Hi, we've been asked to bid for a national youth-sport agency's tender: a ready-to-fly 5-inch freestyle FPV quadcopter for its flying clubs, 2,000 a year. Beginners will crash it on grass and gravel in dry weather. Clubs must be able to swap a broken arm at the field with hand keys, leaving the electronics in place, and set it up over USB-C without taking anything off. An arm should survive a 100 N knock at the motor. We need 18 N of thrust from each propeller.

It has to work with what the clubs own. The packs are six-cell, 22.2 V, 280 g, with XT60 plugs and two 20 mm straps. The action cameras weigh 160 g and have the usual two-finger foot with an M5 bolt. The goggles fix the video set: a camera 20 mm wide with two M2 holes a side, and a 33.5 x 33.5 x 13 mm transmitter. The pilot sets the camera by hand, anywhere from level to 40 degrees up, and no propeller may show in the middle 120 degrees of the picture. There's also a 17 x 12 x 5 mm satellite receiver, which needs a view of the sky. With propellers on, it has to lie in a 360 x 300 mm locker tray. Keep it under 500 g without pack and action camera.

The tender is won on price, so aim for 400 euros to build, video set included. We're a small machining, moulding and circuit-board shop. Two limits: our router has no extraction for conductive dust, and we can't wind motor coils.

**Design reasoning**

## What the brief loads

Four propellers at 18 N give 72 N. I estimate 468 g for the aircraft, so with pack and action camera it takes off at 0.908 kg, and thrust is 8.1 times weight. The main cases are:

- **Arm:** 18 N up at the motor, and a 100 N knock there.
- **Pack:** 0.28 kg at 10 g without the action camera, about 28 N on the top plate.
- **Action camera:** 0.16 × 72 / 0.908 = 13 N.
- **Rotor:** 30,000 rpm.

## Keeping propellers out of the picture

The lens sits about 106 mm ahead of the motors' centre, and the propellers are 130 mm across.

| Layout, 228 mm diagonal | Nearest blade from the camera's axis | Result |
|---|---|---|
| Square | 57° | Shows in a 120° picture |
| Front motors spread | 72° level, about 70° at the worst tilt | Clear |

I spread the front motors to 195 mm and keep the rear pair at 168 mm. Over the discs this is 325 × 268 mm, which fits the tray. The cost is tight gaps: 9 mm between front and rear discs, and about 3 mm between the rear discs and the tail.

## Arms that come off alone

A one-piece frame has fewer screws, but one broken arm scraps it and the electronics must come off. I use four separate 5 mm arms, clamped between two 2.5 mm plates. Front and rear arms differ; each turns over to serve the other side, so clubs stock two kinds.

Each root has two M3 screws. The inner one also holds the electronics, so the root straddles it with an open slot. To swap an arm, unscrew its motor and peel off the wire cover; both stay on the leads. Ease the inner screw, remove the outer one, and the arm draws out. The butts meet a centre key with 0.05 mm of play. The slot's end is 0.2 mm from its screw, so a knocked arm meets the key first.

## The arm's material

The rear arm is worst: 84 mm from motor to plate edge, 9.6 × 5 mm at the waist, I = 9.6 × 5³ / 12 = 100 mm⁴. Bend = 18 × 84³ / (3 × E × 100).

| Sheet | E, GPa | Bend at 18 N | Verdict |
|---|---|---|---|
| Carbon-epoxy | 55 | 0.65 mm | Chosen; its dust is conductive and we can't extract it, so an outside cutter routes it |
| Aluminium | 71 | 0.5 mm | Bears the knock, at 100 × 72 / 40 = 180 MPa, but four arms weigh about 35 g more than in carbon, which uses up all that is left under the limit, and it is dearer to buy and cut than phenolic |
| Phenolic laminate | about 8 | 4.4 mm | Cheap and cut here; too soft |

The price and our router speak for phenolic laminate, and we cut the top plate from it. An arm of it would bear full thrust, at 18 × 72 / 40 = 32 MPa, but it breaks at about 140 MPa, so a knock of about 80 N would snap it. With some 48 g at its end, it would ring near 46 Hz, low enough to upset the flight control.

So the arms, the key and the two clamping plates come from an outside cutter in carbon-epoxy, which breaks at about 500 MPa. At 100 N the arm sees 180 MPa and those plates 36 × 100 / 18 = 200 MPa; their 36 MPa at 18 N has no sum behind it yet, so a loaded sample must confirm it. The rear arm rings near 46 × √(4.4 / 0.65) = 120 Hz. The carbon parts weigh about 10 g more than phenolic ones. Their price is still to be asked, and radio range beside conductive plates has to be tested.

## Motors without a winding machine

We buy wound 22 × 7.3 mm stators, magnets and bearings, and turn the metal parts round them. At 1,960 rpm/V a motor gives 60 / (2π × 1,960) = 0.0049 N m per ampere.

| Each rotor | Needed | Available |
|---|---|---|
| Full thrust | 0.19 N m (estimate, to be tested) | 0.21 N m peak |
| Hover, 2.2 N | about 0.023 N m | 0.10 N m lasting |
| Voltage at 30,000 rpm | 15.3 V + 39 A × 0.062 Ω = 17.7 V | 22.2 V |

The propeller sits directly on the shaft. Two 684 bearings carry it, and a screw and washer under the lower one take the 18 N pull. The steel flux ring has a 1.4 mm wall, because half of each pole's flux runs through it: 1.07 T × 4.1 / 2 / 1.375 = 1.6 T.

## Camera that holds any angle

A row of fixed holes would hold firmly, but only in steps. Two M2 screws a side squeeze silicone dampers set in aluminium cage sides. One is the pivot; the other runs in a curved slot that ends at 0° and 40°. The cage's front edge stands ahead of the glass at every tilt.

## Boards, leads and straps

The speed controller and flight controller float on grommets, on a 30.5 mm square. Standoffs of 22 mm leave 2 mm between the stack screws' tips and the top plate. The straps pass under that plate, so leads stay 3 mm below it there. The USB socket faces a 13 × 7 mm window in the side cover. Motor leads run in covers taped along the arms. The satellite receiver sits in the action camera's mount, above the nose.

## Materials and processes

There are ten TPU pieces in each aircraft, so 20,000 a year. At an hour each, printing would take 20,000 machine hours; moulds win, and ask for draft and reachable pockets.

| Pieces | Material | Process |
|---|---|---|
| Arms, key, bottom and middle plates | Carbon-epoxy | Routed by an outside cutter |
| Top plate | Phenolic laminate | Routed |
| Cage sides | Aluminium 7075-T6 | Milled |
| Standoffs | Aluminium 6061-T6 | Turned |
| Motor bases, bells | Aluminium 7075-T6 | Turned, milled |
| Shafts | Stainless steel 420 | Turned, hardened, ground |
| Flux rings | Mild steel S235 | Turned from tube |
| Lip, mount, side covers, guards, holders | TPU | Injection moulded |
| Propellers | PC | Injection moulded |
| Camera dampers | Silicone | Press moulded |
| Wire covers | PC | Extruded, sawn |
| Battery pad | EPDM | Die cut |
| Boards | FR4 | Etched, placed, reflowed |

Stators, magnets, bearings, video set, receivers, antennas, capacitor, plugs and screws are bought.

## Order of assembly

1. Build and balance the motors; fit nuts, standoffs, receiver and transmitter to the middle plate.
2. Lay arms and key on the bottom plate, add the middle plate, and tighten from below.
3. Add motors, guards and boards, then the nose with its camera.
4. Fit covers, antennas, top plate and camera mount. Propellers go on last.

## Check against the brief

| Target | Verdict |
|---|---|
| 18 N a propeller | To be tested; 10% torque in hand, and for seconds only: 4 × 39 A × 17.7 / 22.2 = 124 A through a plug rated for 60 A, whose heating must be measured to set that time; after those seconds the flight controller holds the pack to 35 A, since the motors' lasting 0.10 N m, at 20.4 A and 15.3 × √(0.10 / 0.19) + 20.4 × 0.062 = 12.4 V each, already draws 4 × 20.4 × 12.4 / 25.2 = 40 A from a full one |
| 100 N knock | Met by the arm: 180 MPa of about 500 MPa; the plates that clamp it, at 200 MPa, are still to be confirmed; in a harder crash, from about 250 N, a plate may crack before the arm, so thicker plates or a weaker arm waist must be worked out before release |
| Crashes on grass and gravel | Not shown beyond that knock; needs drop tests |
| Arm swap at the field | Met if only the arm broke: the boards stay; a cracked plate means a rebuild |
| USB-C without removing anything | Met: a plug's 12.35 × 6.5 mm body passes the 13 × 7 mm window |
| Pack, straps, action camera, video set | Fits met: 30.5 − 3 = 27.5 mm between the stack screws for a 20 mm strap, 3.2 mm slots and a 5.2 mm hole for the foot, 20 + 2 × 2 = 24 mm between the cage sides, 13 mm transmitter under 22 mm standoffs. Pack's load met: 28 × 60 / 4 / 21.6 = 19 MPa in the top plate, of about 140. The soft mount's hold at 13 N is to be tested |
| Satellite receiver's view | Above the nose, but the action camera behind it hides part of the sky; reception to be tested with that fitted |
| Tilt 0 to 40° | Range met, but at 40° the camera clears the bottom plate and the mount above it by only about 0.3 mm, so the tolerances must be added up, or plate and mount relieved; grip to be tested |
| Clear 120° picture | Met: nearest blade about 70° off axis |
| 360 × 300 mm tray | Met: 325 × 268 mm |
| Under 500 g | Estimated 468 g, against my own first budget of 428 g; to be weighed |
| 400 euros | Not costed, and the carbon parts add to it; a priced parts list must come before the bid; shared arms, moulded soft parts and our own motor metalwork serve it |

Other weak spots:

- **Propeller roots.** A blade 1.8 mm thick at 20 mm out would see about 45 MPa of bending and nearly 20 MPa of pull at its root at full thrust, close to polycarbonate's yield, and might fly off. So the blades are half as thick again from the hub to there, 2.7 mm, on a hub 8 mm high. Their own weight adds a tenth to the pull: 45 / 1.5² + 1.1 × 20 / 1.5 = 35 MPa, a little over half that yield. They need an overspeed test.
- **Camera barrel.** At both ends of the tilt its rim, though not its glass, stands up to 0.8 mm past the cage, whose front edge must come forward by more than that.
- **Nose screws.** Their heads clear flat ground by only 0.05 mm and will scrape on gravel; the arm guards need thicker feet.
- **Rear discs.** At full thrust the arm's end tilts by 1.5 × 0.65 / 84 = 0.012 rad. The propeller, 25 mm above it, leans in along the arm and loses 25 × 0.012 × cos 49° = 0.2 mm of its gap to the tail.

design.py (build123d, millimetres) builds the pieces and their assembly, and ends with product, the parts list, where each made piece names the folder of its shop programs. Its other words: bodies: what moves as one, the first standing still; joins: how the copies of a body hold; joints: a tree, each at 0 in the pose drawn; holds_by: the pair that keeps a setting, or hand, or load; stops: copies that meet at the end of a range; cables: drawn only; order: each copy with the way it comes from, and how far; show: about six seconds of the product at work; carries: the load of its use; yearly: how many are made in a year; spec: the ratings, loads, sizes and flows of such a product; drives: what moves each axis; tools: tool points with their payload; balances: it walks, flies, swims or balances. Part 1 of 2:

FILE: design.py
"""Five-inch freestyle FPV quadcopter with swept front arms. The nose points to -y; left (-x) and right are as seen from the front."""
import math

from build123d import *


# ---- Layout
FRONT_MOTOR, FRONT_SWEEP = (97.5, -55), -20  # right-hand motor, and its arm's angle from +x
REAR_MOTOR, REAR_SWEEP = (84, 83), 49
PROP_ANGLES = (95, 80, 14, 168)  # first blade: front left, front right, rear left, rear right
ARM_Z, ARM_T = 5, 5
PLATE_T, TOP_T = 2.5, 2
STANDOFF_D, STANDOFF_H, STANDOFF_TAP = 5, 22, 7
BOTTOM_Z, MIDDLE_Z = ARM_Z - PLATE_T, ARM_Z + ARM_T
DECK_Z = MIDDLE_Z + PLATE_T
TOP_Z = DECK_Z + STANDOFF_H
ROOF_Z = TOP_Z + TOP_T
POST_X, FRONT_POST_Y, MID_POST_Y = 15, -41, 19
REAR_POST = (12.8, 67.5)
STACK_Y, STACK_PITCH = (FRONT_POST_Y + MID_POST_Y) / 2, 30.5  # standard 30.5 mm flight stack
M2_CLEAR, M25_CLEAR, M3_CLEAR = 2.2, 2.7, 3.2
EDGE = 0.4  # chamfer on the routed plates
DRAFT = 1

ARM_HEAD = [(-24, 4.8, 30), (-12.5, 6.2, 12), (-6, 10.8, 2), (-1, 8.6, 2.5), (6, 11, 2.5), (11, 8.2, 3), (18.5, 5.2, 6), (21.5, 1.9, 3)]  # x runs outward from the motor
FRONT_ARM_ROOT = [(-95, 6.5, 1), (-82, 7.2, 10), (-66, 4.8, 50)]
REAR_ARM_ROOT = [(-113, 7, 1), (-92, 7, 10), (-72, 4.8, 80)]
ARM_WINDOW = [(9.5, 3.2, 1.1), (19.5, 0, 1.1)]
FRONT_BOLT, REAR_BOLT = -77, -91  # outer root bolt, along the arm
MOTOR_PCD, SHAFT_OPENING = 16, 7  # standard 22xx motor face: four M3 on a 16 mm circle
KEY_PLAY, KEY_HOLE = 0.05, 9  # a knocked arm's butt meets the key before its fork meets the stack screw
ROOT_EARS = [(28.5, -37, 2), (33.8, -24, 2.5), (24.5, -19, 4), (24.5, 0, 6), (33.6, 13.2, 2), (28.4, 20.6, 2)]
NOSE_Y, NOSE_HALF = -90, 18
NOSE_EDGE = [(0, NOSE_Y, 16), (9, -87, 2), (12, NOSE_Y, 1)]  # set back between the cage sides, for the lip
BOTTOM_OUTLINE = [*NOSE_EDGE, (NOSE_HALF, NOSE_Y, 1), (NOSE_HALF, -37.5, 3), *ROOT_EARS, (21.5, 20.2, 3), (14, 11.5, 4)]
BOTTOM_WINDOWS = [[(8, -77, 2), (8, -63, 2), (4, -59, 2)], [(7, -53, 2), (7, -42, 2), (3, -38, 2)]]
MIDDLE_OUTLINE = [(19, -45, 3), (19, -37.5, 2.5), *ROOT_EARS, (16.5, 24, 4), (16.5, 79, 4), (11, 91.5, 3)]
MIDDLE_WINDOWS = [[(4, 31, 2), (8, 35, 2), (8, 51, 2), (4, 55, 2)], [(4, 63, 2), (4, 74, 2)]]  # air for the transmitter, way for the receiver's lead
NOTCH_HALF, NOTCH_Y, BROW_Y = 10.8, -66, -82
TOP_OUTLINE = [(NOTCH_HALF, NOTCH_Y, 2), (NOTCH_HALF, BROW_Y, 1), (18.3, BROW_Y, 3), (18.8, -37.5, 4), (16.2, -32, 4), (16.2, 12.5, 3), (18.8, 16.5, 3),
               (18.8, 21.5, 3), (15.8, 25, 3), (14, 58, 6), (16.3, 64, 4), (16.3, 77.5, 3), (11, 82.5, 4)]
PRESS_NUT_D, PRESS_NUT_H, PRESS_NUT_HOLE, PRESS_NUT_SHANK = 6.3, 1.5, 4.2, 0.9
PAD_T, PAD_EYE, PAD_EYE_Y = 2.5, (5.8, 8, 2.2), 17  # the pack lies 0.85 over the screw heads
PAD_OUTLINE = [(0, 5.5, 1), (4, 3.3, 1), (4, -28, 0.5), (8.5, -30.2, 2), (13.1, -26, 1), (13.2, -16, 1), (11.2, -12, 1), (10.8, 17.6, 0.5), (9.6, 19.6, 0.5), (10.8, 22, 0.5),
               (10.2, 46.4, 0.5), (11.7, 48.3, 0.5), (11.8, 51.6, 2), (10.4, 56, 1.5), (4, 52.2, 0.5), (4, 30.2, 1), (0, 28, 1)]

# ---- Camera cage, as corners (y, z, radius)
CAGE_IN, CAGE_T = 12, 6
CAGE_CHIN, CAGE_BROW = (-96, 16), (-89.5, 33.3)  # the edge between them stands ahead of the lens at every tilt
CAGE_OUTLINE = [(-90.5, ARM_Z, 0.5), (-57, ARM_Z, 1), (-57, 14, 4), (-45.5, 25, 3), (-45.5, TOP_Z, 1), (-83, TOP_Z, 3), (*CAGE_BROW, 1.5), (*CAGE_CHIN, 6)]
CAGE_STEP, CAGE_STEP_T = [(-94, 2.5, 0), (-86.5, 8, 3), (-86.5, 28, 3), (-81.5, 37, 0), (-99, 37, 0), (-99, 2.5, 0)], 2  # relief beside the lens
CAGE_BEVEL, CAGE_BEVEL_RUN = (2.2, 0.5), (-0.3, 1.25)  # width of the front bevel at brow and chin; it runs out past both
CAGE_WINDOW = [(-72, 30.5, 2), (-53.5, 30.5, 2), (-53.5, 23.5, 2), (-61.5, 16, 2)]
CAGE_TOP_YS, CAGE_FOOT_YS = (-78.5, -49.5), (-83, -62)
CAGE_TAP, CAGE_DRILL = 6.4, 7.3
PIVOT_Y, PIVOT_Z, TILT, TILT_MAX = -79, 19, 20, 40
LOCK_R = 6  # from the pivot to the screw in the curved slot
SOFT_GRIP = 0.3  # by which a soft piece is tight on what it holds
DAMPER_R, DAMPER_RIM, DAMPER_PLUG, CAMERA_WASHER_T = 4.8, 1.2, 3.5, 0.3
CAMERA_W, CAMERA_BACK, CAMERA_NECK, CAMERA_FRONT, CAMERA_TAP = 20, 12.5, 4, 13, 3.5  # 20 mm HD camera, two M2 a side
BARREL_H, BARREL_R, BARREL_STEP, GLASS_D, BEZEL_D = 21.6, 9, (1, 0.6), 15.4, 16.6
LIP_FRONT, LIP_FLOOR = [(0, -94.2, 6), (9.6, -91.6, 6), (NOSE_HALF, -91.6, 0.8)], 0.8
LIP_RIB, LIP_RIB_H, LIP_STUD = [(0, -91, 16), (8, -88.3, 0.2), (7.7, -87.6, 0.2), (0, -90.2, 15.2)], 0.6, (10.3, -90.2, 1, 1.4)  # stud: x, y, width, length

# ---- Action camera mount with the satellite module's pocket
MOUNT_HALF, MOUNT_CROWN_HALF, MOUNT_NOSE_HALF = 11.2, 9, 10.4
MOUNT_FLANGE_T, MOUNT_FLANGE_R, MOUNT_WAIST = 2, 3.6, 17.2
MOUNT_NOSE, MOUNT_CHIN_Z, MOUNT_SLOPE, MOUNT_WALL = (-83, 40.3), 35.3, 30, 1.4
PRONG, PRONG_R, PRONG_T, PRONG_SLOT, PRONG_BOLT = (-58.5, 46), 7.5, 2.8, 3.2, 5.2  # GoPro finger mount, M5 bolt
PRONG_NUT_X = 5.9
GPS = (17, 12, 5)

# ---- Covers, guards and holders
COVER_X, BULGE_X, COVER_WALL, COVER_EYE_D, COVER_DRAFT = 22.7, 25.4, 1.2, 7.4, 0.5
BULGE_HALF, BULGE_H, BULGE_ROOF = 18.5, 18.5, 2.5
COVER_NOTCH_Y, COVER_NOTCH_H = 13, 9.5
VENT_X, VENT, VENT_ZS = 20.1, (2, 3.6), (6.5, 12, 17.5)
USB_WINDOW = (13, 7)  # passes a USB-C plug's 12.35 x 6.5 body
DUCT_L, DUCT_W, DUCT_H, DUCT_WALL, DUCT_FACET = 40, 9.5, 4.4, 1, 1.4
FRONT_DUCT, REAR_DUCT = -64.5, -73  # inner end, along the arm
GUARD_SOLE, GUARD_HEEL, GUARD_TOP, GUARD_RAMP = 1.5, 2.3, 9.4, (-1.5, 12)
GUARD_BUMPER = [(11.3, 10.4, 0.8), (19.8, 6.9, 7), (23.6, 2.7, 5)]
GUARD_TREAD = [(11.6, 8.4, 0.8), (18.6, 5.6, 5), (21.6, 2.2, 3)]
GUARD_SOLE_OUTLINE, GUARD_NOTCH = [(-2.2, 7.6, 1.5), (6, 10.4, 2.5), (12.5, 7.6, 0)], 6  # it ends short of the motor's inner screws
AERIAL_ROOT, AERIAL_SPLAY, AERIAL_LEAN = (10.7, 90, 34.3), 16.5, 38  # a point on the right stem
AERIAL_L, AERIAL_MOUTH, AERIAL_SEAT, STEM_D = 41.5, 4.5, 13, 3  # from that point: up to the tip, down to the socket's mouth and floor
AERIAL_DRILLS, AERIAL_WAY = (STEM_D - SOFT_GRIP, 2.4), 4.5
CAP_D, CAP_TOP_D, CAP_L, COLLAR_D, COLLAR_L = 14, 12.8, 15.5, 5.5, 3.3
TAIL_X, TAIL_Y, TAIL_WALL, TAIL_H, TAIL_LUG = 16.2, 83, 2, 18.5, 6.8
RECEIVER, RECEIVER_Y = (11, 18, 3.5), 72
TRAY_H, TRAY_WALL, TRAY_EAR, TRAY_EAR_D = 5.2, 1.3, 1.5, 6.8
TRAY_SIDE_SCREW, TRAY_TAIL_SCREW, HEAD_ROOM = (10, 74.5), (0, 86.5), 6.2
TRAY_LEAD, TRAY_LEAD_W = (4.9, 88.5), 1.5  # the antenna's lead passes the tail screw here
DIPOLE_Y, DIPOLE_Z, DIPOLE_L, DIPOLE_D, DIPOLE_BAR = 94, 7.5, 50, 3.2, (36.6, 5.6)
DIPOLE_NECK, DIPOLE_END_D, DIPOLE_TIP = (19.4, 2.2), 2.7, (1.8, 1.2)  # (from the middle, diameter); (length, diameter)

# ---- Motor, 2207.3, 12 teeth and 14 poles; heights from the arm's top face
FOOT_R, FOOT_W, FOOT_H = 10.4, 4.8, 3.6
TUBE_D, TUBE_H, TUBE_BORE, TUBE_SHOULDER_D, GLUE_GAP = 11, 15.5, 8, 11.8, 0.04
BEARING_BORE, BEARING_D, BEARING_W, BEARING_LOW = 4, 9, 4, 2.8  # 684 ball bearing
INNER_RING_D, BALL_TRACK_R, BALL_D = 5.6, 3.25, 1.6
BEARING_SEAT, JOURNAL_D, END_FLOAT = BEARING_D - 0.01, BEARING_BORE - 0.01, 0.2  # N7 seats; the shaft slides in the inner rings
ABUTMENT_D, ABUTMENT_H, RELIEF = 5, 0.4, (0.8, 0.1)  # collar and washer touch the inner rings only; the relief clears the ring's corner
SHAFT_END = BEARING_LOW - END_FLOAT  # the retaining screw seats on the shaft, and can't crush the bearings
STATOR_D, STATOR_H, STATOR_Z, TEETH, TOOTH_W, YOKE_R, SHOE_R, SLOT_GAP = 22, 7.3, 6.4, 12, 1.7, 6.7, 10.3, 1.2
COIL_OVERHANG = 1.5
POLES, AIR_GAP, MAGNET_H, MAGNET_ARC = 14, 0.15, 8, 20
RING_BORE, RING_D, RING_H, RING_PRESS = 24.3, 27, 8, 0.05  # the wall carries the magnets' flux from pole to pole
BELL_D, BELL_Z, SEAT_Z, HUB_Z, SEAT_D = 28.6, 5.5, 19.5, 16.7, 11.6
BELL_TOP = [(BELL_D / 2, 15), (13.2, 16.2), (6.2, 18.6), (SEAT_D / 2, SEAT_Z)]
COMB_R, COMB_Z, COMB_H, COMB_PLAY = 11.4, BELL_Z + RING_H, 0.7, 0.3  # teeth in the bell set the magnets' pitch, to that many degrees
MAGNET_SEAT_Z, LEDGE_Z = COMB_Z + COMB_H, 15  # the magnets stop under a ledge
BELL_CEILING = [(COMB_R, 15.2), (7, HUB_Z)]
SPOKES, BROAD_SPOKE, THIN_SPOKE, WINDOW_IN, WINDOW_OUT, WINDOW_R = 6, 1.3, 0.8, 6.4, 12.8, 0.8
SHAFT_D, SHAFT_TOP, SHAFT_COLLAR_D, SHAFT_PRESS, SHAFT_THREAD, SHAFT_HOLLOW, SHAFT_TAP = 5, 33.5, 5.6, 0.03, 7, (2, 8), 5.5  # standard 5 mm propeller shaft, M5
PROP_PLAY = 0.02  # off the shaft, which centres the propeller
SLEEVE_FROM, SLEEVE_TO = -21.5, -12.5

# ---- Propeller, 5.1 x 3.7 inch; heights from the hub's underside
BLADES, PROP_HUB_D, PROP_HUB_H, BLADE_BLEND = 3, 13.8, 8, 0.6
PROP_BORE, PROP_LAND, PROP_LEAD_IN = SHAFT_D, 3.2, 0.4  # a straight land centres the hub on the plain shank; the bore has draft only above it
BLADE_EDGE, BLADE_CAMBER = 0.3, 0.05  # the trailing edge's thickness; the nose is round
BLADE_STEPS, BLADE_FULLNESS = (0, 0.02, 0.1, 0.3, 0.6, 0.85, 1), (0, 0.45, 0.8, 1, 0.95, 0.75, 0)  # the aerofoil: shares of chord and of thickness; full to near its edge, to fill
BLADE_ROWS = [  # radius, leading edge (y, z), trailing edge (y, z), thickness
    (4.5, (3.8, 5), (-3.8, 2.1), 3.6), (12, (5.8, 6), (-5.6, 1.1), 2.85), (20, (6.7, 6.3), (-6.9, 0), 2.7), (30, (7.2, 6.3), (-6, 0.6), 1.7), (40, (6.8, 6), (-4.5, 1.8), 1.5),
    (50, (5.9, 5.4), (-3.6, 2.7), 1.4), (58, (4.5, 4.8), (-3.3, 2.9), 1.3), (62.5, (3.1, 4.3), (-3.2, 3), 1.2), (64.8, (0.8, 3.7), (-2.8, 3), 1)]

# ---- Electronics
VOLTS = 22.2  # six lithium cells
BOARD_T, BOARD_HOLE, GROMMET_D, GROMMET_FLANGE = 1.6, 4, 6, 3
GROMMET_H = 2 * GROMMET_FLANGE + BOARD_T
ESC_Z = DECK_Z + PRESS_NUT_H + GROMMET_FLANGE
FC_Z = ESC_Z + GROMMET_H
ESC_OUTLINE = [(19, -21, 3), (19, -13.5, 1), (21, -12, 1), (21, 12, 1), (19, 13.5, 1), (19, 19.5, 3), (14, 19.5, 1), (12, 24.5, 1),
               (1, 24.5, 0.5), (1, 18, 0.9)]  # about the stack's centre; a slot parts the battery's poles
PHASE_X, PHASE_PITCH, BATTERY_PAD, BATTERY_HOLE = 19.2, 4, (4.5, 21.2), 2.8
FC_OUTLINE = [(18.5, -18.5, 3), (18.5, 18.5, 3)]
SOCKET_DEPTH, SOCKET_H, PLUG_IN, PLUG_OUT, SIGNAL_WIRE = 4.3, 2.9, 3.2, 1.8, 0.8  # JST SH, 1 mm pitch
ESC_LINK, FC_LINK, FC_GPS, FC_VIDEO, FC_RADIO = (0, -20.5, 0), (0, -18, 0), (-14.5, -4, -90), (7.3, 18, 180), (-7.8, 18, 180)  # mouth (x, y) and turn of each socket
FC_USB, USB_AXIS = (19, 0, 90), 1.6
CAPACITOR_D, CAPACITOR_L, CAPACITOR_AT, CAPACITOR_TAPE = 10, 20, (0.6, 19.5), (16, 5, 0.4)
CAPACITOR_PITCH, CAPACITOR_LEG = 5, (0.9, 1.5)  # each sleeved leg is bent up, that far from the can's end and that high
CAPACITOR_PADS, CAPACITOR_HOLE = ((-8.2, 19.3), (-10.6, 22.8)), 1.1  # plus and minus, on the speed controller
VTX, VTX_Y, VTX_PITCH = (33.5, 33.5, 13), 43.5, 25.5  # HD transmitter, M2 on a 25.5 mm square
VTX_PLUG = (8.2, 10.5)  # x and height of its socket
XT60_Y, XT60, XT60_PINS, XT60_SCREWS, XT60_PROUD, XT60_DEEP = 76, (15.8, 8.2), 7.2, 20.8, 1.2, 7  # XT60E-M panel plug
XT60_CUP, XT60_COVER_WALL = (4.4, 5), 0.8
CAPACITOR_WIRE, PHASE_WIRE, BATTERY_WIRE = 1.4, 1.8, 4  # silicone, 22, 20 and 12 AWG
STRAP_WAY = 3  # no lead comes nearer to the top plate where the pack's two straps pass under it

UP = (Align.CENTER, Align.CENTER, Align.MIN)
DOWN = (Align.CENTER, Align.CENTER, Align.MAX)


def both(points):
    """Each point, and its twin on the left."""
    return [(side * p[0], *p[1:]) for p in points for side in (-1, 1)]


def whole(half):
    """All corners of an outline that is symmetric about the y axis."""
    return [*half, *[(-x, y, r) for x, y, r in reversed(half) if x]]


def lengthwise(half):
    """All corners of an outline that is symmetric about the x axis."""
    return [*half, *[(x, -y, r) for x, y, r in reversed(half) if y]]


def anticlockwise(corners):
    return corners if sum(a[0] * b[1] - a[1] * b[0] for a, b in zip(corners, corners[1:] + corners[:1])) > 0 else corners[::-1]


def legs(corners):
    """Each corner, the directions to its neighbours, half the angle between them, and its radius."""
    points = [Vector(x, y) for x, y, _ in corners]
    for k, corner in enumerate(points):
        back, ahead = ((points[(k + step) % len(points)] - corner).normalized() for step in (-1, 1))
        yield corner, back, ahead, math.radians(back.get_angle(ahead)) / 2, corners[k][2]


def grown(corners, amount):
    """The same outline, that much farther out."""
    moved = []
    for corner, back, ahead, half, radius in legs(anticlockwise(corners)):
        out = math.copysign(amount, amount * ahead.cross(back).Z)
        at = corner - (back + ahead).normalized() * out / math.sin(half)
        moved.append((at.X, at.Y, radius and radius + out))
    return moved


def outline(corners, plane=Plane.XY):
    """A flat face through corners (x, y, radius), each rounded by its radius."""
    bends = [(corner + back * (radius / math.tan(half)), corner + (back + ahead).normalized() * (radius / math.sin(half) - radius), corner + ahead * (radius / math.tan(half)))
             for corner, back, ahead, half, radius in legs(anticlockwise(corners))]
    edges = []
    for (start, middle, end), following in zip(bends, bends[1:] + bends[:1]):
        if (end - start).length > 1e-6:
            edges.append(Edge.make_three_point_arc(start, middle, end))
        edges.append(Edge.make_line(end, following[0]))
    return plane.from_local_coords(Face(Wire(edges)))


def drafted(corners, height, angle=DRAFT, plane=Plane.XY):
    """Foot and head of a moulded prism, to loft between; it narrows away from the plane."""
    return [outline(corners, plane), outline(grown(corners, -abs(height) * math.tan(math.radians(angle))), plane.offset(height))]


def section(points):
    """The half section (r, z) of a round piece."""
    return outline([(r, z, 0) for r, z in points], Plane.XZ)


def polar(radius, angle):
    return radius * math.cos(math.radians(angle)), radius * math.sin(math.radians(angle))


def flat(place):
    return place.position.X, place.position.Y


FRONT_ARM, REAR_ARM = Pos(*FRONT_MOTOR) * Rot(Z=FRONT_SWEEP), Pos(*REAR_MOTOR) * Rot(Z=REAR_SWEEP)
ARMS = [Pos(side * x, y) * Rot(Z=90 - side * (90 - sweep)) for (x, y), sweep in ((FRONT_MOTOR, FRONT_SWEEP), (REAR_MOTOR, REAR_SWEEP)) for side in (-1, 1)]
STACK_CORNERS = both([(STACK_PITCH / 2, -STACK_PITCH / 2), (STACK_PITCH / 2, STACK_PITCH / 2)])
STACK_HOLES = [(x, STACK_Y + y) for x, y in STACK_CORNERS]
ROOT_HOLES = both([flat(FRONT_ARM * Pos(FRONT_BOLT, 0)), flat(REAR_ARM * Pos(REAR_BOLT, 0))])
POSTS = both([(POST_X, FRONT_POST_Y), (POST_X, MID_POST_Y), REAR_POST])
CAGE_TOPS, CAGE_FEET = (both([(POST_X, y) for y in ys]) for ys in (CAGE_TOP_YS, CAGE_FOOT_YS))
MOTOR_HOLES = [polar(MOTOR_PCD / 2, 45 + 90 * k) for k in range(4)]
INNER_HOLES, OUTER_HOLES = MOTOR_HOLES[1:3], MOTOR_HOLES[::3]  # the inner screws clamp the motor hard on its arm; the outer ones hold the guard too
FRONT_ARM_HOLES, REAR_ARM_HOLES = ([*MOTOR_HOLES, (bolt, 0)] for bolt in (FRONT_BOLT, REAR_BOLT))
FRONT_FORK, REAR_FORK = (flat(place.inverse() * Pos(*STACK_HOLES[k])) for place, k in ((FRONT_ARM, 1), (REAR_ARM, 3)))  # the stack screw, along and across the arm
DRIVER_HOLES = POSTS[:2]  # in the bottom plate, for a key to reach the front standoffs' screws
VTX_CORNERS = both([(VTX_PITCH / 2, -VTX_PITCH / 2), (VTX_PITCH / 2, VTX_PITCH / 2)])
VTX_HOLES = [(x, VTX_Y + y) for x, y in VTX_CORNERS]
TRAY_HOLES = [*both([TRAY_SIDE_SCREW]), TRAY_TAIL_SCREW]
NUT_HOLES = STACK_HOLES + ROOT_HOLES + TRAY_HOLES
XT60_HOLES = both([(XT60_SCREWS / 2, XT60_Y)])
PHASE_YS = [PHASE_PITCH * (k - 2.5) for k in range(6)]



def break_edges(plate, levels):
    """Chamfers the outline of a routed plate on its top face (-1) or underside (0)."""
    return chamfer([edge for level in levels for edge in plate.faces().filter_by(Plane.XY).sort_by(Axis.Z)[level].outer_wire().edges()], EDGE)


def arm_outline(root):
    return lengthwise([*root, *ARM_HEAD])


def arm_fork(root, screw):
    """A slot from the butt to the stack screw, so that the arm draws out while the stack stays"""
    (x, y), half, mouth = screw, M3_CLEAR / 2, root[0][0] - 2.5
    return [(end, y + side * half, half - 0.1) for end, side in ((mouth, -1), (x + half + 0.1, -1), (x + half + 0.1, 1), (mouth, 1))]


def arm(root, holes, screw):
    """An arm about its motor's axis. Turned over, it serves on the left."""
    with BuildPart() as part:
        extrude(outline(arm_outline(root)), ARM_T)
        break_edges(part, (0, -1))
        for opening in (lengthwise(ARM_WINDOW), arm_fork(root, screw)):
            extrude(outline(opening), ARM_T, mode=Mode.SUBTRACT)
        Hole(SHAFT_OPENING / 2)
        with Locations(*holes):
            Hole(M3_CLEAR / 2)
    return part.part


def make_front_arm():
    return arm(FRONT_ARM_ROOT, FRONT_ARM_HOLES, FRONT_FORK)


def make_rear_arm():
    return arm(REAR_ARM_ROOT, REAR_ARM_HOLES, REAR_FORK)


def key_outline():
    """Four flats for the arms to butt on, which locate the key between them. It is cut from the arms' sheet."""
    return whole([(*flat(place * Pos(root[0][0] - KEY_PLAY, side * root[0][1])), 2) for place, root in ((FRONT_ARM, FRONT_ARM_ROOT), (REAR_ARM, REAR_ARM_ROOT)) for side in (-1, 1)])


def make_centre_key():
    with BuildPart() as key:
        extrude(outline(key_outline()), ARM_T)
        break_edges(key, (-1,))
        with Locations((0, STACK_Y)):
            Hole(KEY_HOLE / 2)
    return key.part


def make_bottom_plate():
    with BuildPart() as plate:
        extrude(outline(whole(BOTTOM_OUTLINE)), PLATE_T)
        break_edges(plate, (-1,))
        for window in BOTTOM_WINDOWS:
            extrude(outline(whole(window)), PLATE_T, mode=Mode.SUBTRACT)
        with Locations(*STACK_HOLES, *ROOT_HOLES, *CAGE_FEET, *DRIVER_HOLES):
            Hole(M3_CLEAR / 2)
    return plate.part


def make_middle_plate():
    with BuildPart() as plate:
        extrude(outline(whole(MIDDLE_OUTLINE)), PLATE_T)
        break_edges(plate, (-1,))
        for window in MIDDLE_WINDOWS:
            extrude(outline(whole(window)), PLATE_T, mode=Mode.SUBTRACT)
        with Locations(*NUT_HOLES):
            Hole(PRESS_NUT_HOLE / 2)
        with Locations(*POSTS):
            Hole(M3_CLEAR / 2)
        with Locations(*VTX_HOLES):
            Hole(M2_CLEAR / 2)
    return plate.part


def xt60_outline(more, radius, y=0):
    """The XT60's keyed section, with two corners cut off on the minus pole's side."""
    a, b = XT60[0] / 2 + more, XT60[1] / 2 + more
    return [(-a, y - b, radius), (a - 2.6, y - b, radius), (a, y - b + 2.6, radius), (a, y + b - 2.6, radius), (a - 2.6, y + b, radius), (-a, y + b, radius)]


XT60_WINDOW = xt60_outline(0.15, 1.1, XT60_Y)


def make_top_plate():
    with BuildPart() as plate:
        extrude(outline(whole(TOP_OUTLINE)), TOP_T)
        break_edges(plate, (-1,))
        extrude(outline(XT60_WINDOW), TOP_T, mode=Mode.SUBTRACT)
        with Locations(*POSTS, *CAGE_TOPS):
            Hole(M3_CLEAR / 2)
        with Locations(*XT60_HOLES):
            Hole(M25_CLEAR / 2)
    return plate.part


def make_battery_pad():
    with BuildPart() as pad:
        extrude(outline(whole(PAD_OUTLINE)), PAD_T)
        with BuildSketch(), Locations((0, PAD_EYE_Y)):
            RectangleRounded(*PAD_EYE)
        extrude(amount=PAD_T, mode=Mode.SUBTRACT)
    return pad.part


def make_standoff():
    with BuildPart() as post:
        Cylinder(STANDOFF_D / 2, STANDOFF_H, align=UP)
        chamfer(post.edges().filter_by(GeomType.CIRCLE), 0.3)
        Hole(2.5 / 2)
        with Locations(Pos(Z=STANDOFF_H), Rot(X=180)):
            Hole(3 / 2, STANDOFF_TAP)
    return post.part


# ================================================================ Nose

def damper_outline(more):
    """An oblong round the pivot and the curved slot, which lies along +x."""
    r = DAMPER_R + more
    return lengthwise([(-r, r, r - 0.3), (LOCK_R + r - 1, r, r - 0.3)])


DAMPER_WINDOW = [(*flat(Pos(PIVOT_Y, PIVOT_Z) * Rot(Z=-TILT_MAX / 2) * Pos(x, y)), r) for x, y, r in damper_outline(0)]


def cage_bevel(share):
    """That far from brow to chin: the point (y, z) on the front edge, the way inward from it, and the bevel's width."""
    brow, chin = Vector(CAGE_BROW), Vector(CAGE_CHIN)
    return brow + (chin - brow) * share, Vector(0, 0, 1).cross(chin - brow).normalized(), CAGE_BEVEL[0] + (CAGE_BEVEL[1] - CAGE_BEVEL[0]) * share


def cage_side(side):
    """A cage side about the middle of its thickness; side is 1 on the right."""
    inside = Plane.YZ.offset(-CAGE_T / 2)
    with BuildPart() as cage:
        extrude(outline(CAGE_OUTLINE, inside), CAGE_T)
        extrude(outline(CAGE_STEP, inside), CAGE_STEP_T, mode=Mode.SUBTRACT)
        for window in (CAGE_WINDOW, DAMPER_WINDOW):
            extrude(outline(window, inside), CAGE_T, mode=Mode.SUBTRACT)
        wedges = [[edge + inward * (width + 1) + (0, 0, 1), edge - inward + (0, 0, 1), edge - inward - (0, 0, width + 1)] for edge, inward, width in map(cage_bevel, CAGE_BEVEL_RUN)]
        loft([inside.offset(CAGE_T).from_local_coords(Face(Wire.make_polygon(wedge))) for wedge in wedges], ruled=True, mode=Mode.SUBTRACT)
        with Locations(*[Pos(0, y, TOP_Z) for y in CAGE_TOP_YS], *[Pos(0, y, ARM_Z) * Rot(X=180) for y in CAGE_FOOT_YS]):
            Hole(3 / 2, CAGE_TAP)
            Hole(2.5 / 2, CAGE_DRILL)
        if side < 0:
            mirror(about=Plane.YZ, mode=Mode.REPLACE)
    return cage.part


def make_right_cage_side():
    return cage_side(1)


def make_left_cage_side():
    return cage_side(-1)


def make_camera_damper():
    """Its rim lies between camera and cage, its plug in the cage's window; z = 0 is the camera's flank."""
    rim = CAGE_IN - CAMERA_W / 2
    with BuildPart() as damper:
        extrude(outline(damper_outline(DAMPER_RIM)), rim)
        extrude(outline(damper_outline(SOFT_GRIP / 2)), rim + DAMPER_PLUG + SOFT_GRIP)
        Hole(2.1 / 2)
        with BuildSketch():
            SlotArc(Edge.make_circle(LOCK_R, start_angle=-TILT_MAX / 2, end_angle=TILT_MAX / 2), 2.1)
        extrude(amount=CAGE_T + rim, mode=Mode.SUBTRACT)
    return damper.part


def make_front_lip():
    """z = 0 is the bottom plate's underside."""
    ears = [(NOSE_HALF, CAGE_FOOT_YS[0] + 3.6, 2), (CAGE_IN - 0.4, CAGE_FOOT_YS[0] + 3.6, 2), (CAGE_IN - 3, NOSE_Y + 4, 3)]
    x, y, width, length = LIP_STUD
    with BuildPart() as lip:
        extrude(outline(whole([*LIP_FRONT, *ears])), -LIP_FLOOR)
        extrude(outline(whole([*LIP_FRONT, (NOSE_HALF, NOSE_Y, 0), *NOSE_EDGE[::-1]])), PLATE_T)
        with BuildSketch(Plane.XY.offset(PLATE_T)):
            add(outline(whole(LIP_RIB)))
            with Locations(*both([(x, y)])):
                RectangleRounded(width, length, 0.3)
        extrude(amount=LIP_RIB_H)
        with Locations(*CAGE_FEET[:2]):
            Hole(M3_CLEAR / 2)
    return lip.part


GPS_PLANE = Plane((0, *MOUNT_NOSE), x_dir=(1, 0, 0), z_dir=(0, *polar(1, 90 + MOUNT_SLOPE))).offset(-MOUNT_WALL)  # the pocket's roof
GPS_FROM = 1.2  # up that roof


def gps_pocket():
    near, far = (GPS_PLANE.from_local_coords((0, y, z)).Y for y, z in ((GPS_FROM, 0), (GPS_FROM + GPS[1], -GPS[2])))
    with BuildPart() as pocket:
        with BuildSketch(Plane.XY.offset(MOUNT_CHIN_Z - 1)), Locations((0, (near + far) / 2)):
            Rectangle(GPS[0] - SOFT_GRIP, far - near + 0.4)
        extrude(amount=16, taper=DRAFT / 2)
        split(bisect_by=GPS_PLANE, keep=Keep.BOTTOM)
    return pocket.part


def prong_bolt_room():
    """The thumb screw's hole, and the pocket of its nut on the right."""
    with BuildPart() as room:
        with BuildSketch(Plane.YZ), Locations(PRONG):
            Circle(PRONG_BOLT / 2)
        extrude(amount=MOUNT_HALF + 1, both=True)
        with BuildSketch(Plane.YZ.offset(PRONG_NUT_X)), Locations(PRONG):
            RegularPolygon((8 - SOFT_GRIP) / 2, 6, major_radius=False)
        extrude(amount=MOUNT_HALF + 1 - PRONG_NUT_X, taper=-DRAFT / 2)
    return room.part


def prong_slot():
    """About the bolt, where it has its full width; all four walls open upward."""
    swing, top, slope = PRONG_R + 0.4, PRONG_R + 4, math.tan(math.radians(DRAFT / 2))
    with BuildPart() as slot:
        extrude(outline(whole([(swing, -swing, swing - 0.1), (swing + 4 * slope * top, top, 0)]), Plane.YZ), PRONG_SLOT, both=True)
        extrude(outline(whole([(PRONG_SLOT / 2 + slope * z, z, 0) for z in (-top, top)]), Plane.XZ), top, both=True, mode=Mode.INTERSECT)
    return slot.part


def make_camera_mount():
    (nose_y, nose_z), (y, z) = MOUNT_NOSE, PRONG
    back, crown = y + PRONG_R, z + PRONG_R
    ridge = nose_z + (back - nose_y) * math.tan(math.radians(MOUNT_SLOPE))
    lean = 12 * math.tan(math.radians(DRAFT))
    flanks = [(MOUNT_HALF, ROOF_Z, 0), (MOUNT_HALF - lean, z + 1.5, 0), (MOUNT_CROWN_HALF - 0.4, crown + 1, 0)]
    plan = [(MOUNT_NOSE_HALF, nose_y, 0.8), (MOUNT_HALF + 1, nose_y + 8, 0), (MOUNT_HALF + 1, back + 4, 0)]
    with BuildPart() as mount:
        extrude(outline([(nose_y - 1, ROOF_Z, 0), (back + 4, ROOF_Z, 0), (back + 1.6, z - 0.5, 0), (back, z - 0.5, 0), (back - lean, ridge, PRONG_R),
                         (nose_y - 1, nose_z - math.tan(math.radians(MOUNT_SLOPE)), 0)], Plane.YZ), MOUNT_HALF + 1, both=True)
        extrude(outline(whole(flanks), Plane.XZ), 100, both=True, mode=Mode.INTERSECT)
        extrude(outline(whole(plan), Plane.XY.offset(ROOF_Z)), 20, taper=DRAFT, mode=Mode.INTERSECT)
        front, rear = CAGE_TOP_YS[0] - MOUNT_FLANGE_R, CAGE_TOP_YS[1] + MOUNT_FLANGE_R
        ear, run = POST_X + MOUNT_FLANGE_R, 2 * MOUNT_FLANGE_R
        flange = [(ear, front, 3.4), (ear, front + run - 2, 3), (MOUNT_WAIST, front + run, 2), (MOUNT_WAIST, rear - run, 2), (ear, rear - run + 2, 3), (ear, rear, 3.4)]
        extrude(outline(whole(flange), Plane.XY.offset(ROOF_Z)), MOUNT_FLANGE_T)
        chin = [(MOUNT_NOSE_HALF, nose_y, 0.8), (MOUNT_NOSE_HALF, NOTCH_Y - 0.6, 2)]  # locates in the top plate's notch
        extrude(outline(whole(chin), Plane.XY.offset(ROOF_Z)), MOUNT_CHIN_Z - ROOF_Z)
        with Locations(*both([((PRONG_T + PRONG_SLOT) / 2, y, z)])):
            add(prong_slot(), mode=Mode.SUBTRACT)
        add(gps_pocket(), mode=Mode.SUBTRACT)
        add(prong_bolt_room(), mode=Mode.SUBTRACT)
        with Locations(*[(x, y, ROOF_Z) for x, y in CAGE_TOPS]):
            Hole(M3_CLEAR / 2)
    return mount.part


# ================================================================ Covers, guards, holders

COVER_HALF = (MID_POST_Y - FRONT_POST_Y) / 2


def cover_body(wall, past=0):
    """The side cover's outside, or with a wall the room within it, about the stack's centre."""
    end, lean = COVER_HALF + COVER_WALL / 2 - wall, math.tan(math.radians(COVER_DRAFT))
    shoulder, half = BULGE_H - wall / 2, BULGE_HALF - wall
    with BuildPart() as body:
        extrude(outline(lengthwise([(POST_X - past, end, 0), (COVER_X - wall, end, 0)])), STANDOFF_H + past, taper=COVER_DRAFT)
        levels = [(0, BULGE_X - wall, half), (shoulder, BULGE_X - wall - lean * shoulder, half - lean * shoulder), (shoulder + BULGE_ROOF * 1.2, COVER_X - wall - 0.8, half - 2)]
        loft([outline(lengthwise([(POST_X + 3, y, 0), (x, y, 0)]), Plane.XY.offset(z)) for z, x, y in levels], ruled=True)
    return body.part


def cover_notches():
    """Ways for the motor leads."""
    near, far = COVER_NOTCH_Y, COVER_HALF - COVER_WALL / 2 - 0.4
    arch = [(near - 0.2, 0, 0), (far, 0, 0), (far - 0.2, COVER_NOTCH_H, 2), (near, COVER_NOTCH_H, 2)]
    return [Solid.extrude(outline([(side * y, z, r) for y, z, r in arch], Plane.YZ.offset(POST_X + 5)), (8, 0, 0)) for side in (-1, 1)]


def cover_vents(side):
    with BuildPart() as vents:
        with BuildSketch(Plane.XZ.offset(-side * COVER_HALF)), Locations(*[(VENT_X, z) for z in VENT_ZS]):
            SlotOverall(VENT[1], VENT[0], rotation=90)
        extrude(amount=COVER_WALL, both=True)
    return vents.part


def usb_window():
    with BuildPart() as window:
        with BuildSketch(Plane.YZ.offset(BULGE_X - 3.4)), Locations((0, FC_Z + BOARD_T + USB_AXIS - DECK_Z)):
            RectangleRounded(*USB_WINDOW, 1)
        extrude(amount=4.6)
    return window.part


def post_sleeve(height):
    """A soft sleeve that slides over a standoff."""
    lean = height * math.tan(math.radians(COVER_DRAFT))
    return Solid.make_cone(COVER_EYE_D / 2 + lean / 2, COVER_EYE_D / 2 - lean / 2, height), Solid.make_cone(STANDOFF_D / 2 + lean, STANDOFF_D / 2, height)


def make_side_cover():
    sleeve, bore = post_sleeve(STANDOFF_H)
    with BuildPart() as cover:
        add(cover_body(0))
        add(cover_body(COVER_WALL, 2), mode=Mode.SUBTRACT)
        add([*cover_notches(), cover_vents(1), cover_vents(-1), usb_window()], mode=Mode.SUBTRACT)
        with Locations((POST_X, -COVER_HALF), (POST_X, COVER_HALF)):
            add(sleeve)
            add(bore, mode=Mode.SUBTRACT)
    return cover.part


def duct_section(wall):
    half, top, facet = DUCT_W / 2 - wall, DUCT_H - wall, DUCT_FACET - 2 * wall * (1 - math.sqrt(0.5))
    return whole([(half, wall, 0.4), (half, top - facet, 0.4), (half - facet, top, 0.4)])


def make_wire_cover():
    with BuildPart() as duct:
        extrude(outline(duct_section(0), Plane.YZ), DUCT_L)
        extrude(outline(duct_section(DUCT_WALL), Plane.YZ), DUCT_L, mode=Mode.SUBTRACT)
    return duct.part


def make_arm_guard():
    """A sole under the motor's two outer screws, a ramp down to the foot, and a bumper round the arm's tip; z = 0 is the floor."""
    sole = Plane.XY.offset(ARM_Z - GUARD_SOLE)
    bumper, sole_z = lengthwise(GUARD_BUMPER), sole.origin.Z
    with BuildPart() as guard:
        loft(drafted(lengthwise(GUARD_SOLE_OUTLINE), -sole_z, 8, sole), ruled=True)
        split(bisect_by=Plane((GUARD_RAMP[0], 0, sole_z), z_dir=(sole_z, 0, GUARD_RAMP[1] - GUARD_RAMP[0])), keep=Keep.TOP)
        extrude(outline(lengthwise(GUARD_SOLE_OUTLINE), sole), GUARD_SOLE)
        loft([outline(lengthwise(GUARD_TREAD)), outline(bumper, Plane.XY.offset(GUARD_HEEL))], ruled=True)
        extrude(outline(bumper, sole), GUARD_HEEL - sole_z)
        loft(drafted(bumper, GUARD_TOP - sole_z, DRAFT, sole), ruled=True)
        loft(drafted(lengthwise(ARM_HEAD[-4:]), ARM_T, -DRAFT, Plane.XY.offset(ARM_Z)), ruled=True, mode=Mode.SUBTRACT)
        Hole(GUARD_NOTCH / 2)
        with Locations(*[Pos(x, y) * Rot(X=180) for x, y in OUTER_HOLES]):
            CounterBoreHole(M3_CLEAR / 2, 3, sole_z)
    return guard.part


def aerial_place(side):
    """On the stem of a video antenna, with z along it."""
    x, y, z = AERIAL_ROOT
    return Pos(side * x, y, z) * Rot(X=-AERIAL_LEAN) * Rot(Y=side * AERIAL_SPLAY)


def aerial_socket(side):
    """The stem's seat, and the way for its lead."""
    seat, way = (size / 2 for size in AERIAL_DRILLS)
    profile = [(0, 0), (seat, 0), (seat, -AERIAL_SEAT), (way, -AERIAL_SEAT - 0.1), (way, -AERIAL_SEAT - AERIAL_WAY), (0, -AERIAL_SEAT - AERIAL_WAY)]
    return aerial_place(side) * Solid.revolve(section(profile), 360, Axis.Z)


def lug_plane(side):
    """On the deck, under the mouth of an antenna's socket; x points the way the antenna leans."""
    mouth = Plane(aerial_place(side) * Pos(Z=-AERIAL_MOUTH))
    return Plane((mouth.origin.X, mouth.origin.Y, DECK_Z), x_dir=(mouth.z_dir.X, mouth.z_dir.Y, 0))


def lug_coring(side):
    with BuildPart() as coring:
        with BuildSketch(lug_plane(side)), Locations((-1.4, 0)):
            RectangleRounded(5.2, TAIL_LUG - 3.2, 1)
        extrude(amount=9, taper=DRAFT)
    return coring.part


def make_antenna_holder(drilled=True):
    x, y = REAR_POST
    deck = Plane.XY.offset(DECK_Z)
    sleeve, bore = post_sleeve(STANDOFF_H)
    band = [(TAIL_X - TAIL_WALL, TAIL_Y - TAIL_WALL, 2), (TAIL_X - TAIL_WALL, y + 1, 0), (TAIL_X, y + 1, 0), (TAIL_X, TAIL_Y, 4)]
    with BuildPart() as holder:
        for side in (-1, 1):
            with BuildPart(mode=Mode.PRIVATE) as lug:
                with BuildSketch(lug_plane(side)), Locations((-4.5, 0)):
                    RectangleRounded(14.6, TAIL_LUG, 1.5)
                extrude(amount=STANDOFF_H - 1.2, taper=COVER_DRAFT)
                split(bisect_by=Plane(aerial_place(side) * Pos(Z=-AERIAL_MOUTH)), keep=Keep.BOTTOM)
                split(bisect_by=Plane((0, TAIL_Y - TAIL_WALL / 2 - 0.3, DECK_Z), z_dir=(0, *polar(1, -COVER_DRAFT))), keep=Keep.TOP)
            add(lug)
        loft(drafted(whole(band), TAIL_H, COVER_DRAFT, deck), ruled=True)
        with Locations(*both([(x, y, DECK_Z)])):
            add(sleeve)
            add(bore, mode=Mode.SUBTRACT)
        add([lug_coring(side) for side in (-1, 1)], mode=Mode.SUBTRACT)
        if drilled:
            add([aerial_socket(side) for side in (-1, 1)], mode=Mode.SUBTRACT)
    return holder.part


def receiver_rooms():
    """The pocket that grips the receiver, the way for its lead, and the groove that grips the antenna."""
    (w, l, h), axis, jaw = RECEIVER, DIPOLE_Z - MIDDLE_Z, (DIPOLE_D - SOFT_GRIP) / 2
    groove = [(DIPOLE_Y + side * (jaw + flare), z, r) for side, flare, z, r in ((-1, 0, axis - DIPOLE_D / 2, jaw - 0.1), (1, 0, axis - DIPOLE_D / 2, jaw - 0.1), (1, 0.05, 1, 0), (-1, 0.05, 1, 0))]
    (x, y), half = TRAY_LEAD, TRAY_LEAD_W / 2
    way = [(x + half, RECEIVER_Y + l / 2 - 1, 0), (x + half, y + 0.4, 3), (1.4 * half, DIPOLE_Y, 0), (-1.4 * half, DIPOLE_Y, 0), (x - half, y - 0.4, 1.5), (x - half, RECEIVER_Y + l / 2 - 1, 0)]
    with BuildPart() as rooms:
        loft(drafted(whole([((w - SOFT_GRIP) / 2 + 0.05, RECEIVER_Y + side * (l / 2 + 0.1), 0) for side in (-1, 1)]), -h - 0.3), ruled=True)
        loft(drafted(way, axis - 0.7), ruled=True)
        extrude(outline(groove, Plane.YZ), DIPOLE_BAR[0] / 2 + 1, both=True)
    return rooms.part


def make_receiver_holder():
    """Screwed under the tail at both sides of the receiver, and behind it; z = 0 is the middle plate's underside."""
    x, y = TRAY_SIDE_SCREW
    half, bar, bar_w = RECEIVER[0] / 2 + TRAY_WALL, DIPOLE_BAR[0] / 2, DIPOLE_BAR[1] / 2
    plan = [(half, RECEIVER_Y - RECEIVER[1] / 2 - TRAY_WALL, 1.5), (half, DIPOLE_Y - bar_w, 2), (bar, DIPOLE_Y - bar_w, 1), (bar, DIPOLE_Y + bar_w, 1)]
    with BuildPart() as holder:
        loft(drafted(whole(plan), -TRAY_H), ruled=True)
        with BuildSketch(), Locations((0, y)):
            SlotCenterToCenter(2 * x, TRAY_EAR_D)
        extrude(amount=-TRAY_EAR)
        add(receiver_rooms(), mode=Mode.SUBTRACT)
        with BuildSketch(Plane.XY.offset(-TRAY_EAR)), Locations(TRAY_TAIL_SCREW):
            Circle(HEAD_ROOM / 2)
        extrude(amount=-TRAY_H, taper=-DRAFT, mode=Mode.SUBTRACT)
        with Locations(*TRAY_HOLES):
            Hole(M3_CLEAR / 2)
    return holder.part


# ================================================================ Motor and propeller

def feet_outline():
    half = FOOT_W / 2
    corners = [(FOOT_R, -half, 2.3), (FOOT_R, half, 2.3), (5.9, half, 2.1), (half, 5.9, 2.1)]
    return [(*flat(Rot(Z=45 + 90 * k) * Pos(x, y)), r) for k in range(4) for x, y, r in corners]


def tube_profile():
    """(r, z) of the bearing tube from its top: the stator's seat, and the shoulder under it."""
    tube = (TUBE_D - GLUE_GAP) / 2
    return [(tube - 0.3, TUBE_H), (tube, TUBE_H - 0.3), (tube, STATOR_Z), (TUBE_SHOULDER_D / 2, STATOR_Z), (TUBE_SHOULDER_D / 2, FOOT_H)]


def make_motor_base():
    with BuildPart() as base:
        extrude(outline(feet_outline()), FOOT_H)
        revolve(section([(0, TUBE_H), *tube_profile(), (0, FOOT_H)]), Axis.Z)
        Hole(TUBE_BORE / 2)
        for face, depth in ((Pos(Z=TUBE_H), BEARING_W), (Rot(X=180), BEARING_LOW + BEARING_W)):
            with Locations(face):
                CounterSinkHole(BEARING_SEAT / 2, BEARING_SEAT / 2 + 0.2, depth, 90)
        with Locations(*MOTOR_HOLES):
            Hole(3 / 2)
    return base.part


def bell_windows():
    """The openings on both sides of the broad spoke that lies along +x."""
    pitch = 180 / SPOKES
    corners = [(*polar(r, spoke + way * math.degrees(math.asin(width / 2 / r))), WINDOW_R) for r, spoke, way, width in
               ((WINDOW_IN, 0, 1, BROAD_SPOKE), (WINDOW_OUT, 0, 1, BROAD_SPOKE), (WINDOW_OUT, pitch, -1, THIN_SPOKE), (WINDOW_IN, pitch, -1, THIN_SPOKE))]
    return corners, [(x, -y, r) for x, y, r in corners]


def bell_hollow():
    """(r, z) from the skirt's mouth: the flux ring's seat, its shoulder, and the ceiling."""
    return [(RING_D / 2 + 0.2, BELL_Z), (RING_D / 2, BELL_Z + 0.2), (RING_D / 2, COMB_Z), (COMB_R, COMB_Z), *BELL_CEILING]


def magnet_pocket():
    """Takes the end of the magnet that lies on +x; the teeth stand between fourteen of these."""
    slope = math.tan(math.radians(MAGNET_ARC / 2 + COMB_PLAY))
    return lengthwise([(x, x * slope, 1.05) for x in (COMB_R - 2, RING_D / 2 - 0.15)])


def make_motor_bell():
    with BuildPart() as bell:
        revolve(section([*bell_hollow(), (0, HUB_Z), (0, SEAT_Z), *BELL_TOP[::-1], (BELL_D / 2, BELL_Z)]), Axis.Z)
        Hole(SHAFT_D / 2)
        with BuildSketch(Plane.XY.offset(COMB_Z)), PolarLocations(0, POLES):
            add(outline(magnet_pocket()))
        extrude(amount=COMB_H, mode=Mode.SUBTRACT)
        with BuildSketch(Plane.XY.offset(LEDGE_Z)), PolarLocations(0, SPOKES):
            add([outline(window) for window in bell_windows()])
        extrude(amount=SEAT_Z, mode=Mode.SUBTRACT)
    return bell.part


def make_flux_ring():
    with BuildPart() as ring:
        Cylinder((RING_D + RING_PRESS) / 2, RING_H, align=UP)
        chamfer(ring.edges().group_by(Axis.Z)[-1], 0.3)
        Hole(RING_BORE / 2)
    return ring.part

def shaft_profile():
    """(r, z) from the lower end: journal, collar, press seat for the bell, propeller seat and thread."""
    journal, collar, seat, stud = JOURNAL_D / 2, SHAFT_COLLAR_D / 2, (SHAFT_D + SHAFT_PRESS) / 2, (SHAFT_D - PROP_PLAY) / 2
    return [(journal - 0.2, SHAFT_END), (journal, SHAFT_END + 0.4), (journal, TUBE_H), (ABUTMENT_D / 2, TUBE_H), (collar, TUBE_H + ABUTMENT_H),
            (collar, HUB_Z), (seat, HUB_Z), (seat, SEAT_Z), (stud, SEAT_Z + 0.3), (stud, SHAFT_TOP - 0.5), (stud - 0.5, SHAFT_TOP)]


def make_motor_shaft():
    with BuildPart() as shaft:
        revolve(section([(0, SHAFT_END), *shaft_profile(), (0, SHAFT_TOP)]), Axis.Z)
        with Locations((0, 0, TUBE_H - RELIEF[0])):
            add(make_ring(JOURNAL_D - 2 * RELIEF[1], ABUTMENT_D, RELIEF[0]), mode=Mode.SUBTRACT)
        with Locations((0, 0, SHAFT_TOP)):
            Hole(SHAFT_HOLLOW[0] / 2, SHAFT_HOLLOW[1])
        with Locations(Pos(Z=SHAFT_END) * Rot(X=180)):
            Hole(2.5 / 2, SHAFT_TAP)
            Hole(2.05 / 2, SHAFT_TAP + 1.5)
    return shaft.part


def blade_line(row, lift):
    """Points across a blade: its back (lift 1), its camber line (0) or its face (-1)."""
    r, leading, trailing, thickness = row
    start, chord = Vector(r, *leading), Vector(0, *trailing) - Vector(0, *leading)
    arch, points = 4 * BLADE_CAMBER * chord.length, []
    for s, full in zip(BLADE_STEPS, BLADE_FULLNESS):
        slope = (chord.Z + arch * (1 - 2 * s)) / chord.Y
        upright = (thickness * full + BLADE_EDGE * s * (1 - full)) * math.hypot(1, slope)
        points.append(start + chord * s + (0, 0, arch * s * (1 - s) + lift * upright / 2))
    return points


def blade_section(row):
    """One curve from the trailing edge over the back, round the nose and along the face."""
    back, face = blade_line(row, 1), blade_line(row, -1)
    runs = [math.sqrt(s) for s in BLADE_STEPS]
    skin = Edge.make_spline([*back[:0:-1], *face], parameters=[*[1 - run for run in runs[:0:-1]], *[1 + run for run in runs]])
    return Face(Wire([skin, Edge.make_line(face[-1], back[-1])]))


def propeller(hand):
    """hand is 1 for the propeller that turns anticlockwise, seen from above."""
    lean = math.tan(math.radians(DRAFT))
    with BuildPart() as blade:
        loft([blade_section(row) for row in BLADE_ROWS])
    with BuildPart() as prop:
        Cone(PROP_HUB_D / 2, PROP_HUB_D / 2 - lean * PROP_HUB_H, PROP_HUB_H, rotation=(0, 0, 180 / BLADES), align=UP)
        chamfer(prop.edges().group_by(Axis.Z)[-1], 0.4)
        with PolarLocations(0, BLADES):
            add(blade)
        flank = prop.faces().filter_by(GeomType.CONE).sort_by(SortBy.AREA)[-1]
        fillet([root.edges().sort_by(SortBy.LENGTH)[-1] for root in flank.inner_wires()], BLADE_BLEND)
        with Locations(Rot(X=180)):
            CounterSinkHole(PROP_BORE / 2, PROP_BORE / 2 + PROP_LEAD_IN, PROP_HUB_H, 90)
        with Locations((0, 0, PROP_LAND)):
            Cone(PROP_BORE / 2, PROP_BORE / 2 + lean * (PROP_HUB_H - PROP_LAND), PROP_HUB_H - PROP_LAND, align=UP, mode=Mode.SUBTRACT)
        with PolarLocations((PROP_HUB_D + PROP_BORE) / 4, 2 * BLADES, 30):
            Cone(1, 0.9, PROP_HUB_H - 2, align=UP, mode=Mode.SUBTRACT)  # coring under the hub
        if hand < 0:
            mirror(about=Plane.XZ, mode=Mode.REPLACE)
    return prop.part


def make_ccw_propeller():
    return propeller(1)


def make_cw_propeller():
    return propeller(-1)


# ================================================================ Boards, bare, about the stack's centre

def board(corners):
    with BuildPart() as pcb:
        extrude(outline(corners), BOARD_T)
        with Locations(*STACK_CORNERS):
            Hole(BOARD_HOLE / 2)
    return pcb.part


def make_speed_controller():
    with BuildPart() as pcb:
        add(board(whole(ESC_OUTLINE)))
        with Locations(*both([BATTERY_PAD])):
            Hole(BATTERY_HOLE / 2)
        with Locations(*CAPACITOR_PADS):
            Hole(CAPACITOR_HOLE / 2)
    return pcb.part


def make_flight_controller():
    return board(whole(FC_OUTLINE))


# ================================================================ Bought pieces

def make_screw(d, length, cap=False):
    """ISO 7380 button head, or ISO 4762 cap head."""
    head_d, head_h, key = {2: (3.8, 2, 1.5), 2.5: (4.7, 1.4, 1.5), 3: (5.7, 1.65, 2)}[d]
    with BuildPart() as screw:
        with BuildSketch(Plane.XZ):
            with BuildLine():
                rim, crown = (head_d / 2, head_h * (0.9 if cap else 0.15)), (head_d * (0.45 if cap else 0.22), head_h)
                Polyline(crown, (0, head_h), (0, -length), (d * 0.38, -length), (d / 2, d * 0.12 - length), (d / 2, 0), (head_d / 2, 0), rim)
                RadiusArc(rim, crown, -head_d * 0.55)
            make_face()
        revolve(axis=Axis.Z)
        with BuildSketch(Plane.XY.offset(head_h)):
            RegularPolygon(key / 2, 6, major_radius=False)
        extrude(amount=-head_h * 0.6, mode=Mode.SUBTRACT)
    return screw.part


def make_ring(bore, outside, height):
    with BuildPart() as ring:
        Cylinder(outside / 2, height, align=UP)
        Hole(bore / 2)
    return ring.part


def make_nut(d, flats, height):
    with BuildPart() as nut:
        with BuildSketch():
            RegularPolygon(flats / 2, 6, major_radius=False)
        extrude(amount=height)
        corner = flats * 0.6
        revolve(section([(d / 2, 0), (flats / 2, 0), (corner, flats * 0.07), (corner, height - flats * 0.07), (flats / 2, height), (d / 2, height)]), Axis.Z, mode=Mode.INTERSECT)
    return nut.part


def make_prop_nut():
    with BuildPart() as nut:
        add(make_nut(SHAFT_D, 8, 4.4))
        revolve(section([(2.5, 0), (5.5, 0), (5.5, 0.7), (3.9, 1.4), (3.9, 5.3), (3.6, 5.8), (3.1, 6), (2.5, 6)]), Axis.Z)
    return nut.part


def make_press_nut():
    with BuildPart() as nut:
        Cylinder(PRESS_NUT_D / 2, PRESS_NUT_H, align=UP)
        Cylinder(PRESS_NUT_HOLE / 2, PRESS_NUT_SHANK, align=DOWN)
        Hole(3 / 2)
    return nut.part


def make_outer_ring():
    with BuildPart() as ring:
        Cylinder(BEARING_D / 2, BEARING_W, align=UP)
        with Locations(Pos(Z=BEARING_W), Rot(X=180)):
            CounterBoreHole(INNER_RING_D / 2 + 0.05, 7.4 / 2, 0.3)  # the shields lie recessed
        with Locations((0, 0, BEARING_W / 2)):
            Torus(BALL_TRACK_R, BALL_D / 2)
    return ring.part


def make_inner_ring():
    with BuildPart() as ring:
        add(make_ring(BEARING_BORE, INNER_RING_D, BEARING_W))
        with Locations((0, 0, BEARING_W / 2)):
            Torus(BALL_TRACK_R, BALL_D / 2 + 0.02, mode=Mode.SUBTRACT)
    return ring.part


def make_stator_core():
    with BuildPart() as core:
        with BuildSketch(Plane.XY.offset(STATOR_Z)):
            Circle(STATOR_D / 2)
            Circle(SHOE_R, mode=Mode.SUBTRACT)
            with PolarLocations(SHOE_R, TEETH, 180 / TEETH):
                Rectangle(3, SLOT_GAP, mode=Mode.SUBTRACT)
            with PolarLocations((YOKE_R + SHOE_R) / 2, TEETH):
                Rectangle(SHOE_R - YOKE_R + 0.6, TOOTH_W)
            Circle(YOKE_R)
            Circle(TUBE_D / 2, mode=Mode.SUBTRACT)
        extrude(amount=STATOR_H)
    return core.part


def make_stator_winding():
    middle, inner, outer = STATOR_Z + STATOR_H / 2, YOKE_R + 0.2, SHOE_R - 0.45
    with BuildPart() as coil:
        for r in (inner, outer):
            width = 2 * r * math.tan(math.pi / TEETH) - 0.3
            with BuildSketch(Plane.YZ.offset(r)), Locations((0, middle)):
                RectangleRounded(width, STATOR_H + 2 * COIL_OVERHANG, 1.5)
        loft(ruled=True)
        with Locations((outer, 0, middle)):
            Box(STATOR_D, TOOTH_W, STATOR_H, mode=Mode.SUBTRACT)
    with BuildPart() as winding:
        with PolarLocations(0, TEETH):
            add(coil)
        with Locations((0, 0, STATOR_Z - COIL_OVERHANG + 0.3)):
            add(make_ring(2 * inner + 1, 2 * inner + 2.4, 0.7))  # links from coil to coil
    return winding.part


def make_magnet():
    near, far = STATOR_D / 2 + AIR_GAP, (RING_BORE - GLUE_GAP) / 2
    with BuildPart() as magnet:
        revolve(section([(near, 0), (far, 0), (far, MAGNET_H), (near, MAGNET_H)]), Axis.Z, MAGNET_ARC)
        chamfer(magnet.edges().filter_by(Axis.Z), 0.15)
    return magnet.part


def make_lead_sleeve():
    """Heat-shrink round the three leads where they leave the motor."""
    with BuildPart() as sleeve:
        for wall, mode in ((0, Mode.ADD), (0.35, Mode.SUBTRACT)):
            for x, width, height in ((SLEEVE_FROM, 6.8, 2.8), (SLEEVE_TO, 9.4, 4)):
                with BuildSketch(Plane.YZ.offset(x)), Locations((0, 2.2)):
                    RectangleRounded(width - 2 * wall, height - 2 * wall, 1.2 - wall)
            loft(ruled=True, mode=mode)
    return sleeve.part


def make_grommet():
    neck, flange = BOARD_HOLE / 2, GROMMET_D / 2
    with BuildPart() as grommet:
        revolve(section([(1.5, 0), (flange - 0.4, 0), (flange, 0.4), (flange, GROMMET_FLANGE), (neck, GROMMET_FLANGE), (neck, GROMMET_H - GROMMET_FLANGE),
                         (flange, GROMMET_H - GROMMET_FLANGE), (flange, GROMMET_H - 0.4), (flange - 0.4, GROMMET_H), (1.5, GROMMET_H)]), Axis.Z)
    return grommet.part


def make_camera_body():
    """About its pivot, looking along -y."""
    half, (inset, rise) = CAMERA_W / 2, BARREL_STEP
    with BuildPart() as camera:
        extrude(outline(lengthwise([(-CAMERA_NECK, half, 0.5), (CAMERA_BACK - 3, half, 1), (CAMERA_BACK, half - 3, 1)]), Plane.YZ), half, both=True)
        with BuildSketch(Plane.XZ.offset(CAMERA_NECK)):
            RectangleRounded(CAMERA_W, BARREL_H, BARREL_R)
        extrude(amount=CAMERA_FRONT - CAMERA_NECK - rise)
        chamfer(camera.edges().group_by(Axis.Y)[0], 0.4)
        with BuildSketch(Plane.XZ.offset(CAMERA_FRONT - rise)):
            RectangleRounded(CAMERA_W - 2 * inset, BARREL_H - 2 * inset, BARREL_R - inset)
        extrude(amount=rise)
        with Locations(Plane.XZ.offset(CAMERA_FRONT)):
            CounterBoreHole(GLASS_D / 2, BEZEL_D / 2, 0.4, 1.5)
        with Locations(*[Pos(side * half, y) * Rot(Y=side * 90) for side in (-1, 1) for y in (0, LOCK_R)]):
            Hole(1, CAMERA_TAP)
    return camera.part
